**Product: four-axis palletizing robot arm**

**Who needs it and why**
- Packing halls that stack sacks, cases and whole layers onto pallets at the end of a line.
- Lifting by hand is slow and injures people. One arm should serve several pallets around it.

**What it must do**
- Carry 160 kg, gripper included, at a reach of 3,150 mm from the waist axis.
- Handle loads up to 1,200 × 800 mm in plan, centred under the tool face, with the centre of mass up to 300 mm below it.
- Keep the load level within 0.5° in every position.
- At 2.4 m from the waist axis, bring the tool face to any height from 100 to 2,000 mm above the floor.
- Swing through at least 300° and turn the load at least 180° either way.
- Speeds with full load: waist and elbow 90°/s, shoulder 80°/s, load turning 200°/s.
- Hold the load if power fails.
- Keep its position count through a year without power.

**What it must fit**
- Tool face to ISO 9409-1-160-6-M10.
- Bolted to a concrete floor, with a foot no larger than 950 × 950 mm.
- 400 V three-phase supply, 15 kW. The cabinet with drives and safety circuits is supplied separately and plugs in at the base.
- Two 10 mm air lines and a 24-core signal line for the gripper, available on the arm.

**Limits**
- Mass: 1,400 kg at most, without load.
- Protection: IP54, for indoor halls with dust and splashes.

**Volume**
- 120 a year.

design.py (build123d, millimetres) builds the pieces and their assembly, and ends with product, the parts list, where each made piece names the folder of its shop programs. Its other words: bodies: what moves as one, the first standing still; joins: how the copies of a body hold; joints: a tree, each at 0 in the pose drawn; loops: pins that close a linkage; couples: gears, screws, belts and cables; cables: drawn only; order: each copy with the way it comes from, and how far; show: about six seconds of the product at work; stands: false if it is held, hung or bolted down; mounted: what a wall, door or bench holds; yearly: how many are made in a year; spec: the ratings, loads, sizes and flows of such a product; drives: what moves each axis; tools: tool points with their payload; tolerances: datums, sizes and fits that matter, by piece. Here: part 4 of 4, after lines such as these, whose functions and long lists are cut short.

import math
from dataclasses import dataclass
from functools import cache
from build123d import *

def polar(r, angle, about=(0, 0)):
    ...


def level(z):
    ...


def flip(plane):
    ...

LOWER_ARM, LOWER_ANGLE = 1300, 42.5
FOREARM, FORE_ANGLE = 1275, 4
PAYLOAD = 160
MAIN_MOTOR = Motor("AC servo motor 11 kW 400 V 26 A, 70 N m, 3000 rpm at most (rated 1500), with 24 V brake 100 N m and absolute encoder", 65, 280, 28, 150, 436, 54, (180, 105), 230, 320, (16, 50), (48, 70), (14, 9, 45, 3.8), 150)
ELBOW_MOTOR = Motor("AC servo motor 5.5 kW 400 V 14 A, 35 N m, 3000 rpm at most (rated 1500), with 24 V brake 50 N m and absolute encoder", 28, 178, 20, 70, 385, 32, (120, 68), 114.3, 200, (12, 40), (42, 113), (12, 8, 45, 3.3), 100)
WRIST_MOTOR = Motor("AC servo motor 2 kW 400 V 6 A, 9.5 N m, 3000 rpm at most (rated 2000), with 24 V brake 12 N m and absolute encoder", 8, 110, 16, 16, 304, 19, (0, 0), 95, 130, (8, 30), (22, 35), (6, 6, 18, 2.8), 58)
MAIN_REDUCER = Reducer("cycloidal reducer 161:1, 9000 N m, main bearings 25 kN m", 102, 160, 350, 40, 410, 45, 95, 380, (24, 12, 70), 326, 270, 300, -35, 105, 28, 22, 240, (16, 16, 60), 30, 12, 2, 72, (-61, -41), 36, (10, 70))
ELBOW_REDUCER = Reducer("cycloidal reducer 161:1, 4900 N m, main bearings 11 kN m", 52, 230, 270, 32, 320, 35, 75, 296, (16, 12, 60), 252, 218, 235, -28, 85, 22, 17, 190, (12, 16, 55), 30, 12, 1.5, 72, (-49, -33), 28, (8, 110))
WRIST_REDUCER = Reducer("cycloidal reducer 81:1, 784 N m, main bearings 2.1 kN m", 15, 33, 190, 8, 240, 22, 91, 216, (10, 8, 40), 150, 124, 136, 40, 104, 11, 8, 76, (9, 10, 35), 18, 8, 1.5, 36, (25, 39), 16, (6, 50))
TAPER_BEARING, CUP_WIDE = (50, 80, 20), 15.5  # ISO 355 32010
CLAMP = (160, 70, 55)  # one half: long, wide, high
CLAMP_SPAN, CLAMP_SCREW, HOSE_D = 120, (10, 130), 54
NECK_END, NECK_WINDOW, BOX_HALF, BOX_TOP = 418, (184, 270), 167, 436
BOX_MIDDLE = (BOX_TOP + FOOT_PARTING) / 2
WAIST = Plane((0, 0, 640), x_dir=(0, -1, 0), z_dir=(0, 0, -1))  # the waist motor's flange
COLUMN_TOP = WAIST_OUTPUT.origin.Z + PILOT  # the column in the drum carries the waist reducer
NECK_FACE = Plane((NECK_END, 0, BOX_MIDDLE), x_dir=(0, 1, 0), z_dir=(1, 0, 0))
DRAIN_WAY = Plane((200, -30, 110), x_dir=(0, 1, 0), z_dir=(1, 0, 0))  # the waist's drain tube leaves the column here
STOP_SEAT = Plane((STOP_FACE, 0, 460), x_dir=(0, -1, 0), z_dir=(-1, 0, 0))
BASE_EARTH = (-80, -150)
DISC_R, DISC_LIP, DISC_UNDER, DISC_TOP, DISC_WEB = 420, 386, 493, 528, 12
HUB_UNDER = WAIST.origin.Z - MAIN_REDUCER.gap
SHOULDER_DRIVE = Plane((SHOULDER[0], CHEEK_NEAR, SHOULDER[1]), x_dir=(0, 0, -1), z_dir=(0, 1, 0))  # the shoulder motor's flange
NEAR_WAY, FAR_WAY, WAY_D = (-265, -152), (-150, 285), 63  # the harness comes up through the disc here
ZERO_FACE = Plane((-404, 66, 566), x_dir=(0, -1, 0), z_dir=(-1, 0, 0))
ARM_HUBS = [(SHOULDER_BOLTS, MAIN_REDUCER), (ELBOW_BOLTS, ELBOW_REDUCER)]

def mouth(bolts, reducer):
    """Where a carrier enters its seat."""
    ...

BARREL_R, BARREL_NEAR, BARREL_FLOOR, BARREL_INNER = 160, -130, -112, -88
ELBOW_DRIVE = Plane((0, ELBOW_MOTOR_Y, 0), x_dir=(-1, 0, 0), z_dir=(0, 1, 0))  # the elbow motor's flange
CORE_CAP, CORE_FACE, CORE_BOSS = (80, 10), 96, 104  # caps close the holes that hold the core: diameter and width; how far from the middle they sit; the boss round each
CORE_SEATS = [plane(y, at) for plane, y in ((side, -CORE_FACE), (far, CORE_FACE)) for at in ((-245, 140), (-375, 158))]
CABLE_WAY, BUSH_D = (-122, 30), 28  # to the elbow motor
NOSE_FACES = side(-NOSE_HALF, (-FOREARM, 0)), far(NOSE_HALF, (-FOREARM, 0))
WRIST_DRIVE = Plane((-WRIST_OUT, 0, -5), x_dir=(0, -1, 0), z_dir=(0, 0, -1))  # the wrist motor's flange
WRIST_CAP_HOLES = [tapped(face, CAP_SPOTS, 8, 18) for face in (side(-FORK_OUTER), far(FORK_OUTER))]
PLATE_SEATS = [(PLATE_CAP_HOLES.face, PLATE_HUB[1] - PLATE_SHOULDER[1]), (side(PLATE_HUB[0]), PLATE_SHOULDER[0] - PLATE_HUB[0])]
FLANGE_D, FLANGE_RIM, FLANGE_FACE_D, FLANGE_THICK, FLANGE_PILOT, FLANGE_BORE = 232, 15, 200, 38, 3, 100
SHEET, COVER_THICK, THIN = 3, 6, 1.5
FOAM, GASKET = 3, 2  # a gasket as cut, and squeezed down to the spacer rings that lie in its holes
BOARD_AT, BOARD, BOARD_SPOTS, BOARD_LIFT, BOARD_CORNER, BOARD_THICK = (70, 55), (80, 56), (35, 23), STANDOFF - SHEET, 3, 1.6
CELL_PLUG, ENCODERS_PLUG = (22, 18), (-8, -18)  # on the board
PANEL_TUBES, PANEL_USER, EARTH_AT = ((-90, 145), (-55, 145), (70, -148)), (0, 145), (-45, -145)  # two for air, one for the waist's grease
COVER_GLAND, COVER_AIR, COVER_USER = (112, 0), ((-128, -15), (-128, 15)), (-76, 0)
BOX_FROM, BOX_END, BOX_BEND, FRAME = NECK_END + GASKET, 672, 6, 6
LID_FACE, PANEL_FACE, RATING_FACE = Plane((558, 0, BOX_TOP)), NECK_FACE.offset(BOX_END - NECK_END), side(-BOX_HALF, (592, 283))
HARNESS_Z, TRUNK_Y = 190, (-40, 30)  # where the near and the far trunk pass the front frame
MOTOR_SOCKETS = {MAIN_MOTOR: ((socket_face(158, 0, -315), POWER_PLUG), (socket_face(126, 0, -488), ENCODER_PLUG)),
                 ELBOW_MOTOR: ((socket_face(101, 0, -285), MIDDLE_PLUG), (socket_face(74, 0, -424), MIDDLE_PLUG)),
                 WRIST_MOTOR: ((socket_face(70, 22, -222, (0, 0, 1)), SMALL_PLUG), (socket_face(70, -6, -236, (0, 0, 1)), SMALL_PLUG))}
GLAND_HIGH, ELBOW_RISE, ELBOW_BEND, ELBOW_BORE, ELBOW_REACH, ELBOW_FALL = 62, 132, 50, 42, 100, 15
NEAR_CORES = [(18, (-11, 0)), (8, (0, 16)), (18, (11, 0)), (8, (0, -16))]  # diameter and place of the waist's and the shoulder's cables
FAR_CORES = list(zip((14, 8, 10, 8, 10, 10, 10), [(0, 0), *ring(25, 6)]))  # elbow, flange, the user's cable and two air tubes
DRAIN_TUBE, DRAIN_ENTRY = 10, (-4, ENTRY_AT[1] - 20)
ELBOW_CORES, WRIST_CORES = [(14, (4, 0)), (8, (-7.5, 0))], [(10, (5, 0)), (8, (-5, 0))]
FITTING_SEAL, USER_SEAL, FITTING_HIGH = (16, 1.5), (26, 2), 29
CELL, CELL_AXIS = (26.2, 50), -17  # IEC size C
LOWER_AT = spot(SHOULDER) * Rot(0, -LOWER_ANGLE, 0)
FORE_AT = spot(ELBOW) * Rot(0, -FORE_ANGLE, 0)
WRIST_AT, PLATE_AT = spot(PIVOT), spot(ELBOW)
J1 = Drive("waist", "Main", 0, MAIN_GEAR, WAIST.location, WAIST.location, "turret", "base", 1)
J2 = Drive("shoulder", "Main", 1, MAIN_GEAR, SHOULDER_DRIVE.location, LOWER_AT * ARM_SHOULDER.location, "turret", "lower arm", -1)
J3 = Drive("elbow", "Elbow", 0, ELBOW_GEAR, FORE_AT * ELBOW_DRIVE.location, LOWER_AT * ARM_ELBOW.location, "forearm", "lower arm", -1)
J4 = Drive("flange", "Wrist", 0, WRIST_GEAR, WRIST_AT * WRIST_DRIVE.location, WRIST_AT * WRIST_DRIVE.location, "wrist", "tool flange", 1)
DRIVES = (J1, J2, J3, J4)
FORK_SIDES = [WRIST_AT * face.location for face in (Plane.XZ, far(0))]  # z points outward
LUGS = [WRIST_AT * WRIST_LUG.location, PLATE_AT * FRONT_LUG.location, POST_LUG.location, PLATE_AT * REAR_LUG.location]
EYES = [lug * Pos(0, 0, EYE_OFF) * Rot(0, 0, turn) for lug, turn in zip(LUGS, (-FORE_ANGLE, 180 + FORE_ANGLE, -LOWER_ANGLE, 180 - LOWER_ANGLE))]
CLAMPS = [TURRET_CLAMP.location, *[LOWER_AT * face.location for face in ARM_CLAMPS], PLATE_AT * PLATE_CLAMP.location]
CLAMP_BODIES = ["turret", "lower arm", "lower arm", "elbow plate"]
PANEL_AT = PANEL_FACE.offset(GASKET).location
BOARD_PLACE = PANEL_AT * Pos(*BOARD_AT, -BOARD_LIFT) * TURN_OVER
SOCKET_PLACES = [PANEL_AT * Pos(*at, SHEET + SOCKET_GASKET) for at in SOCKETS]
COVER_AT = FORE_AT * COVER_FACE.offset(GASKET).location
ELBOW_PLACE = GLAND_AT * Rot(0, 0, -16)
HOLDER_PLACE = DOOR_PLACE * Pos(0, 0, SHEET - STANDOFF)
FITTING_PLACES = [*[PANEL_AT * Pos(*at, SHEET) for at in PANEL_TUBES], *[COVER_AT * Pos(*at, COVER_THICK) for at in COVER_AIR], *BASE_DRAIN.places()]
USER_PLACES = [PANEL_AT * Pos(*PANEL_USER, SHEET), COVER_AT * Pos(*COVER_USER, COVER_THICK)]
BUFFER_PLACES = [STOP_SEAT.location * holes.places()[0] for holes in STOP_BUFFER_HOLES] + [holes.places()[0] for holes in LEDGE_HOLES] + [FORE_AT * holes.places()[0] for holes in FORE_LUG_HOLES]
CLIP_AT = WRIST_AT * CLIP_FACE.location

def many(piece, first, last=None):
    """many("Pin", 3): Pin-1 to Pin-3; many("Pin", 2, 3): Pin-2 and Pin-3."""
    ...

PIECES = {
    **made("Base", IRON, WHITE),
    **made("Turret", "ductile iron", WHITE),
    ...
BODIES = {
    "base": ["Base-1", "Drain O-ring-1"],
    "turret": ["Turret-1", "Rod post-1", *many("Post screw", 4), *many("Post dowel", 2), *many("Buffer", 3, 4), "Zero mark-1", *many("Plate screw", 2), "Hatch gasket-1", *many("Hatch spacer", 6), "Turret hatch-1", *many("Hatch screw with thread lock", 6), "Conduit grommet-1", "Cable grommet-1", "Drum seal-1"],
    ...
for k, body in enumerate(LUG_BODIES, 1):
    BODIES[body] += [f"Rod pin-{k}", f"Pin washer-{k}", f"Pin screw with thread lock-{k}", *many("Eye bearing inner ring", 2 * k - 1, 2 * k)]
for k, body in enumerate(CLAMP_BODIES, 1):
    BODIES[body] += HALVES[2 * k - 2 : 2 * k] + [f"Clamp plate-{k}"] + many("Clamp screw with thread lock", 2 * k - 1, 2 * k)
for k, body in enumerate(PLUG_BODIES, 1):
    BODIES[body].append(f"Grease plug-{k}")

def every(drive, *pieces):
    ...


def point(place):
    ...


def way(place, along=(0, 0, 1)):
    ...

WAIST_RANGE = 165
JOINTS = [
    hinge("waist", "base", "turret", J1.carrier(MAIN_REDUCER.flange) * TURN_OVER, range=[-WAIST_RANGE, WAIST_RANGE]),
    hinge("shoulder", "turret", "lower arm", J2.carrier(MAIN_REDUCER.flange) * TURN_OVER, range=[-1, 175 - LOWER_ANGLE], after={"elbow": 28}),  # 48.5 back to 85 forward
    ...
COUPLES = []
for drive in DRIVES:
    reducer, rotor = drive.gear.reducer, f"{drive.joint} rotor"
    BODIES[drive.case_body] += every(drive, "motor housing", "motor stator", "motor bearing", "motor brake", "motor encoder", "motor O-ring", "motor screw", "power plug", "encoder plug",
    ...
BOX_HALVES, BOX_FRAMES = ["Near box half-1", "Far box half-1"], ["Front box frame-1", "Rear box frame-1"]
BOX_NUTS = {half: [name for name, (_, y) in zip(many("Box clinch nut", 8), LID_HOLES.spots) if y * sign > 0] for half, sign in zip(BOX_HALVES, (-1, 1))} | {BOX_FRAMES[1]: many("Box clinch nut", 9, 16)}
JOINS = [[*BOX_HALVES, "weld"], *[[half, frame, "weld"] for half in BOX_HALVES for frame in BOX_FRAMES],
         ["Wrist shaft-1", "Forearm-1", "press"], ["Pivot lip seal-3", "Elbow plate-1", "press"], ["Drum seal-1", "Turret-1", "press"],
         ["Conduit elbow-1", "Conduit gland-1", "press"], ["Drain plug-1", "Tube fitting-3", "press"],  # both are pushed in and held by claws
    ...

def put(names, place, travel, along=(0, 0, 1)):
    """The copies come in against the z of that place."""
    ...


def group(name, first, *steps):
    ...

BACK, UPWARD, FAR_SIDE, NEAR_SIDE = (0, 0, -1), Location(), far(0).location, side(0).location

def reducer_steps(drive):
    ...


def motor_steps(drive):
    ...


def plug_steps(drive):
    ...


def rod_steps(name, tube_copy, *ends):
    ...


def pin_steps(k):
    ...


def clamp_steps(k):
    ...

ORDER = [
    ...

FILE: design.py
    group("wrist", "Wrist housing-1", *[put(f"Pivot lip seal-{k}", FORK_SIDES[k - 1], 50) for k in (1, 2)], put(many("Grease plug", 9, 10), UPWARD, 20), *reducer_steps(J4),
          put("Seal retainer-1", J4.case_at, 30), put(many("Retainer screw", 16), J4.case_at, 30), put("Tool flange-1", J4.case_at, 30), put(every(J4, "output screw"), J4.case_at, 60), *motor_steps(J4),
          put("Cable clip-1", UPWARD, 30), put(many("Clip screw with thread lock", 2), UPWARD, 60), put("Rod pin-1", LUGS[0], 20)),
    put("@wrist", UPWARD, 250, (-1, 0, 0)), put("Wrist shaft-1", NEAR_SIDE, 260),
    *[put(names, FORK_SIDES[k - 1], 60) for k in (1, 2) for names in (f"Seal sleeve-{k}", [f"Bearing cone-{k}", f"Bearing cup-{k}"], f"Bearing shim-{k}", f"Pivot cap-{k}", many("Pivot cap screw", 4 * k - 3, 4 * k))],
    put("Elbow stub-1", FAR_SIDE, 150), put(many("Stub screw", 6), FAR_SIDE, 150),
    group("elbow plate", "Elbow plate-1", put(["Bearing cone-3", "Bearing cup-3"], NEAR_SIDE, 45), put("Pivot lip seal-3", NEAR_SIDE, 20), put(["Bearing cone-4", "Bearing cup-4"], FAR_SIDE, 40),
          put("Rod pin-2", LUGS[1], 20), put("Rod pin-4", LUGS[3], 20), rod_steps("upper rod", "Upper rod-1", 1, 2), put("@upper rod", LUGS[1], 50), *pin_steps(2)),
    put("@elbow plate", FAR_SIDE, 300), put("Bearing lock nut-1", FAR_SIDE, 25), put("Hub cap-1", FAR_SIDE, 25), put(many("Hub cap screw", 4), FAR_SIDE, 35), *pin_steps(1),
    put("Rod post-1", FAR_SIDE, 200), put(many("Post screw", 4), UPWARD, 110), put(many("Post dowel", 2), UPWARD, 60), put("Rod pin-3", LUGS[2], 20),
    rod_steps("lower rod", "Lower rod-1", 3, 4), put("@lower rod", FAR_SIDE, 50), *pin_steps(3), *pin_steps(4),
    group("stop", "Stop block-1", *[put(f"Buffer-{k}", BUFFER_PLACES[k - 1], 20) for k in (1, 2)]), put("@stop", STOP_SEAT.location, 30), put(many("Stop screw", 2), STOP_SEAT.location, 85),
    put("Zero mark-1", ZERO_FACE.location, 10), put(many("Plate screw", 2), ZERO_FACE.location, 12),
    group("near half", BOX_HALVES[0], put(BOX_NUTS[BOX_HALVES[0]], UPWARD, 20, BACK), put(many("Small clinch nut", 13, 16), FAR_SIDE, 20)),
    group("far half", BOX_HALVES[1], put(BOX_NUTS[BOX_HALVES[1]], UPWARD, 20, BACK)),
    group("rear frame", BOX_FRAMES[1], put(BOX_NUTS[BOX_FRAMES[1]], PANEL_AT, 20, BACK)),
    group("box", "@near half", put([BOX_FRAMES[0], "@rear frame"], FAR_SIDE, 180), put("@far half", FAR_SIDE, 180),
          put("Rating plate-1", RATING_FACE.location, 10), put(many("Plate screw", 3, 6), RATING_FACE.location, 12), put("Harness grommet-1", PANEL_AT, 20, BACK)),
    put("Box gasket-1", PANEL_AT, 10), put(many("Neck spacer", 7), PANEL_AT, 10), put("@box", PANEL_AT, 30), put([*many("Neck screw", 6), "Earth screw-1"], PANEL_AT, 280),
    *[step for k in range(1, 5) for step in clamp_steps(k)],
    *[step for drive in DRIVES for step in plug_steps(drive)],
    group("cover", "Forearm cover-1", put("Conduit gland-1", COVER_AT, 25), put("Gland nut-1", COVER_AT, 15, BACK), put([*many("Fitting O-ring", 4, 5), "User socket O-ring-2"], COVER_AT, 10),
          put([*many("Tube fitting", 4, 5), "User socket-2"], COVER_AT, 25), put([*many("Fitting nut", 4, 5), "User socket nut-2"], COVER_AT, 15, BACK)),
    put("Cover gasket-1", COVER_AT, 10), put(many("Cover spacer", 6), COVER_AT, 10), put("@cover", COVER_AT, 30), put(many("Cover screw", 6), COVER_AT, 220), put("Conduit elbow-1", COVER_AT, 25),
    put("Hatch gasket-1", UPWARD, 20), put(many("Hatch spacer", 6), UPWARD, 150), put("Turret hatch-1", UPWARD, 20), put(many("Hatch screw with thread lock", 6), UPWARD, 150),
    group("panel", "Connector panel-1", put(many("Small clinch nut", 12), PANEL_AT, 10, BACK), put([*many("Standoff", 4), "Earth stud-1"], PANEL_AT, 20),
          put([*many("Socket gasket", 2), *many("Fitting O-ring", 3), "User socket O-ring-1"], PANEL_AT, 10), put(many("Panel socket", 2), PANEL_AT, 30), put(many("Socket screw", 8), PANEL_AT, 18),
          put([*many("Tube fitting", 3), "User socket-1"], PANEL_AT, 25), put([*many("Fitting nut", 3), "User socket nut-1", "Earth nut-1"], PANEL_AT, 20, BACK),
          put("Backup board-1", PANEL_AT, 10, BACK), put(many("Board screw", 4), PANEL_AT, 20, BACK), put("Drain plug-1", PANEL_AT, 25)),
    put("Panel gasket-1", PANEL_AT, 10), put(many("Box spacer", 9, 16), PANEL_AT, 10), put("@panel", PANEL_AT, 40), put(many("Panel screw", 8), PANEL_AT, 20),
    put("Lid gasket-1", UPWARD, 10), put(many("Box spacer", 8), UPWARD, 10), put("Box lid-1", UPWARD, 10), put(many("Lid screw", 8), UPWARD, 20),
    group("door", "Battery door-1", put(many("Standoff", 5, 6), PANEL_AT, 20), put("Cell holder-1", PANEL_AT, 10, BACK), put(many("Holder screw", 2), PANEL_AT, 35, BACK), put("Backup cell-1", PANEL_AT, 30, BACK)),

    put("Door gasket-1", PANEL_AT, 10), put(many("Door spacer", 4), PANEL_AT, 10), put("@door", PANEL_AT, 55), put(many("Door screw", 4), PANEL_AT, 15),
    put(many("Plug hood", 2), PANEL_AT, 30), put(["Plug lever-1", "Plug lever-3"], PANEL_AT, 66, (0, 1, 0)), put(["Plug lever-2", "Plug lever-4"], PANEL_AT, 66, (0, -1, 0)),
]

# ---------------------------------------------------------------- cables
# The cabinet is left out
# 400 V 3~ 32 A mains -> main switch, two safety contactors -> four servo drives -> power socket:
#   waist     11 kW   26 A, peak 62 A   4G6 + 2x1.5 for the brake    18 mm
#   shoulder  11 kW   26 A, peak 62 A   4G6 + 2x1.5                  18 mm
#   elbow     5.5 kW  14 A, peak 35 A   4G2.5 + 2x1                  14 mm
#   flange    2 kW    6 A, peak 15 A    4G1 + 2x0.5                  10 mm
# 24 V 5 A supply -> each drive's brake output (1.2, 1.2, 0.9 and 0.5 A) -> the pair in its power cable; the brakes close without current
# 5 V 0.2 A and the data of each absolute encoder -> its drive's encoder input, through the encoder socket and an 8 mm screened cable
# 3.6 V 0.4 mA from one lithium cell -> backup board, with its fuse and diodes -> encoder socket -> the encoders' turn counters
# The stop buttons, the gate and the enabling switch open both contactors, the drives' safe torque off and the brakes' supply
# Protective earth: power socket -> the panel's stud -> the earth screw in box and base, and a core to each motor. The ring lugs are not drawn
# For the gripper: 24 cores and two air tubes, from the panel to the forearm's cover. A third tube drains the waist's grease to the panel

X, Y, Z, WORLD = Vector(1, 0, 0), Vector(0, 1, 0), Vector(0, 0, 1), Location()


def run(body, frame, *steps):
    """Points of a route, each with its heading, given in a frame."""
    return [(body, (frame * Pos(at)).position, Vector(way(frame, tuple(heading))).normalized()) for at, heading in steps]


def alongside(route, offset):
    """The way of one cable of a bundle."""
    across, last, points = Y.cross(route[0][2]).normalized(), route[0][2], []
    for body, at, heading in route:
        across, last = across - (last + heading) * (across.dot(heading) / (1 + last.dot(heading))), heading
        points.append((body, at + across * offset[0] + heading.cross(across) * offset[1], heading))
    return points


def cable(d, *routes, finish="black rubber"):
    return {"d": d, "finish": finish, "through": [[body, [round(v, 1) for v in at], [round(v, 3) for v in heading]] for route in routes for body, at, heading in route]}


ENTRY_X = NECK_END + 22, NECK_END - 6  # a cable runs straight through the harness grommet between these


def drum_loop(r, way_up, y):
    """From the box along the drum's floor, up in a bend that rolls as the waist turns, back, and up through the turret's disc."""
    low, high, top = HARNESS_Z, 370, math.degrees(math.atan2(way_up[1], way_up[0])) % 360
    bend = top + WAIST_RANGE / 2 + 5

    def at(angle, z, sense):
        return (*polar(r, angle), z), Vector(*polar(sense, angle + 90), 0)

    floor = [at(45 + k * (bend - 45) / 5, low, 1) for k in range(6)]
    return [*run("base", WORLD, *[((x, y, low), -X) for x in ENTRY_X], *floor, ((*polar(r, bend + math.degrees((high - low) / 2 / r)), (low + high) / 2), Z)),
            *run("turret", WORLD, at(bend, high, -1), at((bend + top + 20) / 2, high, -1), at(top + 20, high, -1), ((*way_up, HUB_UNDER), Z), ((*way_up, DISC_TOP - 2), Z))]


def socket_pin(socket, up):
    return run("base", SOCKET_PLACES[socket], ((0, up, -22), -Z))


def plug_end(drive, k):
    face, size = MOTOR_SOCKETS[drive.gear.motor][k]
    return run(drive.case_body, drive.case_at * face.location, ((0, 0, size[2]), -Z))


def through_clamp(k, sense):
    return run(CLAMP_BODIES[k], CLAMPS[k], *[((0, sense * y, CLAMP[2]), Y * sense) for y in (-CLAMP[1] / 2, CLAMP[1] / 2)])


def under_cover(at, depth):
    return run("forearm", COVER_AT, ((70, at[1], -52), -X), ((at[0] + 42, at[1], -52), -X), ((*at, COVER_THICK - depth), Z))


MOUTH = Vector(0, *polar(1, -ELBOW_FALL))
# the hose bows out behind the shoulder, and loops behind the elbow plate, so that it has length for every pose
CONDUIT = [*run("turret", WORLD, ((*FAR_WAY, DISC_TOP + 8), Z), ((-228, 328, 680), (-0.75, 0.4, 0.53)), ((-360, 396, 758), (-0.74, 0.36, 0.57)), ((-450, 436, 873), (-0.29, 0.16, 0.94))),
           *run("lower arm", LOWER_AT, ((218, 415, 60), (0.95, -0.13, -0.29))), *through_clamp(1, 1), *through_clamp(2, 1), *run("lower arm", LOWER_AT, ((LOWER_ARM - 18, 540, -100), (0.62, 0.72, -0.31))),
           *run("elbow plate", PLATE_AT, ((146, 702, 16), (0.09, 0.58, 0.81)), ((86, 713, 210), (-0.49, -0.53, 0.69))), *through_clamp(3, -1),
           *run("forearm", ELBOW_PLACE, (Z * ELBOW_RISE + MOUTH * ELBOW_REACH, -MOUTH))]
ELBOW_TURN = ELBOW_BEND * math.tan(math.radians(45 + ELBOW_FALL / 2))
NEAR_TRUNK = drum_loop(268, NEAR_WAY, TRUNK_Y[0])
FAR_TRUNK = [*drum_loop(340, FAR_WAY, TRUNK_Y[1]), *CONDUIT, *run("forearm", ELBOW_PLACE, (Z * ELBOW_RISE + MOUTH * ELBOW_TURN, -MOUTH), (Z * (ELBOW_RISE - ELBOW_TURN), -Z), (Z * -16, -Z))]
CORES = [at for _, at in FAR_CORES]
TO_SHOULDER = through_clamp(0, -1)
TO_BARREL = run("forearm", FORE_AT, ((-160, 0, 120), (-0.2, 0, -1)), ((-150, -25, 45), (0.4, -0.7, -0.55)), ((CABLE_WAY[0], BARREL_INNER, CABLE_WAY[1]), -Y), ((CABLE_WAY[0], -250, CABLE_WAY[1]), -Y))
TO_WRIST = [*run("forearm", FORE_AT, ((-230, 30, 180), (-1, 0.1, 0.1)), ((-475, 30, 205), -X), ((-820, 0, 150), (-1, 0, -0.22)), ((-1150, 0, 98), -X), ((-1255, 0, 102), -X)),
            *run("forearm", FORE_AT, ((-FOREARM - 53, -2, 162), (-0.3, -0.27, 0.91))),
            *run("wrist", WRIST_AT, ((-51, -67, 215), (0.46, -0.88, -0.1)), ((-33, -115, 145), (-0.31, -0.03, -0.95))), *run("wrist", CLIP_AT, ((22, 0, 36), -X), ((-22, 0, 36), -X))]
EARTH_COLOUR = "#b5c21e plastic"
CABLES = [
    cable(18, socket_pin(0, 40), alongside(NEAR_TRUNK, NEAR_CORES[0][1]), run("turret", WORLD, ((-225, -205, 760), (0.35, -0.35, 0.87)), ((-75, -295, 945), (0.95, 0, 0.3))), plug_end(J1, 0)),
    cable(8, socket_pin(1, 40), alongside(NEAR_TRUNK, NEAR_CORES[1][1]), run("turret", WORLD, ((-240, -175, 790), (0.25, -0.15, 0.95)), ((-55, -215, 1110), (0.85, 0, 0.5))), plug_end(J1, 1)),
    cable(18, socket_pin(0, 15), alongside(NEAR_TRUNK + TO_SHOULDER, NEAR_CORES[2][1]), run("turret", WORLD, ((-325, -365, 590), -X)), plug_end(J2, 0)),
    cable(8, socket_pin(1, 15), alongside(NEAR_TRUNK + TO_SHOULDER, NEAR_CORES[3][1]), run("turret", WORLD, ((-365, -490, 640), (-0.65, -0.6, 0.45))), plug_end(J2, 1)),
    cable(14, socket_pin(0, -10), alongside(FAR_TRUNK, CORES[0]), alongside(TO_BARREL, ELBOW_CORES[0][1]), run("forearm", FORE_AT, ((-195, -365, 10), (0, -1, -0.2))), plug_end(J3, 0)),
    cable(8, socket_pin(1, -10), alongside(FAR_TRUNK, CORES[1]), alongside(TO_BARREL, ELBOW_CORES[1][1]), run("forearm", FORE_AT, ((-150, -510, 15), (0, -1, -0.3))), plug_end(J3, 1)),
    cable(10, socket_pin(0, -35), alongside(FAR_TRUNK, CORES[2]), alongside(TO_WRIST, WRIST_CORES[0][1]), plug_end(J4, 0)),
    cable(8, socket_pin(1, -35), alongside(FAR_TRUNK, CORES[3]), alongside(TO_WRIST, WRIST_CORES[1][1]), plug_end(J4, 1)),
    cable(10, run("base", USER_PLACES[0], (Z * -16, -Z)), alongside(FAR_TRUNK, CORES[4]), under_cover(COVER_USER, 16)),
    *[cable(10, run("base", FITTING_PLACES[k], (Z * -14, -Z)), alongside(FAR_TRUNK, CORES[5 + k]), under_cover(COVER_AIR[k], 14), finish="black plastic") for k in (0, 1)],
    cable(HOSE_D, run("turret", WORLD, ((*FAR_WAY, DISC_TOP - DISC_WEB), Z)), CONDUIT, finish="black plastic"),
    cable(5, socket_pin(0, -60), run("base", PANEL_AT, ((-66, -131, -50), (0.85, -0.55, 0)), ((*EARTH_AT, -13), Z)), finish=EARTH_COLOUR),
    cable(5, run("base", PANEL_AT, ((*EARTH_AT, -13), -Z)), run("base", NECK_FACE.location, ((*BASE_EARTH, GASKET + FRAME + 8), -Z)), finish=EARTH_COLOUR),
    cable(DRAIN_TUBE, run("base", FITTING_PLACES[5], (Z * FITTING_HIGH, Z)), run("base", DRAIN_WAY.location, (Z * -50, Z), (Z * 44, Z)),
          run("base", WORLD, *[((x, DRAIN_ENTRY[0], BOX_MIDDLE + DRAIN_ENTRY[1]), X) for x in ENTRY_X[::-1]]), run("base", FITTING_PLACES[2], (Z * -14, Z)), finish="black plastic"),
    cable(3, run("base", HOLDER_PLACE, ((12, 22, CELL_AXIS - 7), -Z)), run("base", PANEL_AT, ((94, 0, -90), Y)), run("base", BOARD_PLACE, ((*CELL_PLUG, BOARD_THICK), -Z))),
    cable(5, run("base", BOARD_PLACE, ((*ENCODERS_PLUG, BOARD_THICK), Z)), run("base", PANEL_AT, ((33, 30, -62), (-0.8, -0.6, 0))), run("base", SOCKET_PLACES[1], ((0, 60, -22), Z))),
]

TOOL_POINT = point(J4.carrier(WRIST_REDUCER.face + FLANGE_THICK))
# at the joints: rated and peak N m, degrees a second. The controller holds the waist's torque under what its motor and reducer give
RATINGS = {J1: (5000, 12000, 100), J2: (9000, 21000, 90), J3: (4500, 11000, 100), J4: (600, 1500, 220)}


def bores(*seats):
    """Each seat: the face that it opens in, its diameter and its ISO 286 grade."""
    return {"general": "ISO 2768-mK", "features": [{"at": point(face.offset(-2).location), "d": d, "size": size} for face, d, size in seats]}


def drive_bores(frame, motor, reducer):
    return (flip(frame), motor.spigot, "H8"), (frame.offset(reducer.gap), reducer.body_d, "H8")


TOLERANCES = {
    "Base": bores((level(COLUMN_TOP), MAIN_REDUCER.carrier_d, "H8")),
    "Turret": bores(*drive_bores(WAIST, MAIN_MOTOR, MAIN_REDUCER), *drive_bores(SHOULDER_DRIVE, MAIN_MOTOR, MAIN_REDUCER)),
    "Lower arm": bores(*[(mouth(bolts, reducer), reducer.carrier_d, "H8") for bolts, reducer in ARM_HUBS]),
    "Forearm": bores(*drive_bores(ELBOW_DRIVE, ELBOW_MOTOR, ELBOW_REDUCER), *[(face, TAPER_BEARING[0], "H7") for face in NOSE_FACES], *[(face, CORE_CAP[0], "H8") for face in CORE_SEATS]),
    "Wrist housing": bores(*drive_bores(WRIST_DRIVE, WRIST_MOTOR, WRIST_REDUCER), *[(holes.face, TAPER_BEARING[1], "H7") for holes in WRIST_CAP_HOLES]),
    "Tool flange": bores((level(FLANGE_THICK), FLANGE_BORE, "H7")),
    "Elbow plate": bores(*[(face, TAPER_BEARING[1], "H7") for face, _ in PLATE_SEATS]),
    "together": [["Turret", "Rod post"]],
}

product = {
    "name": "Four-axis palletizing robot arm, 160 kg, 3150 mm",
    "yearly": 120,
    "pieces": PIECES,
    "bodies": BODIES,
    "joins": JOINS,
    "joints": JOINTS,
    "loops": [{"between": ["upper rod", "wrist"], "at": point(EYES[0]), "axis": [0, 1, 0]}, {"between": ["lower rod", "elbow plate"], "at": point(EYES[3]), "axis": [0, 1, 0]}],
    "couples": COUPLES,
    "drives": [{"joint": drive.joint, "by": [drive.name("motor stator"), drive.name("motor rotor")], "rated": rated, "peak": peak, "speed": speed, "brake": True} for drive, (rated, peak, speed) in RATINGS.items()],
    "tools": [{"on": "Tool flange-1", "at": TOOL_POINT, "payload_kg": PAYLOAD}],
    "cables": CABLES,
    "tolerances": TOLERANCES,
    "order": ORDER,
    "show": [{"move": {"shoulder": 85, "elbow": 42, "waist": -45}, "seconds": 1.4}, {"move": {"shoulder": 52, "elbow": 52}, "seconds": 0.8}, {"move": {"waist": 70, "flange": 180}, "seconds": 1.4},
             {"move": {"shoulder": 105, "elbow": 72}, "seconds": 1}, {"move": {"shoulder": 0, "elbow": 0, "waist": 0, "flange": 0}, "seconds": 1.6}],
    "stands": False,
    "mounted": ["Base-1"],
    "spec": {"grams": 1080000, "volts": 400, "watts": 15000, "ip": 54, "mates": [["Tool flange-1", "PCD 160"]]},
}
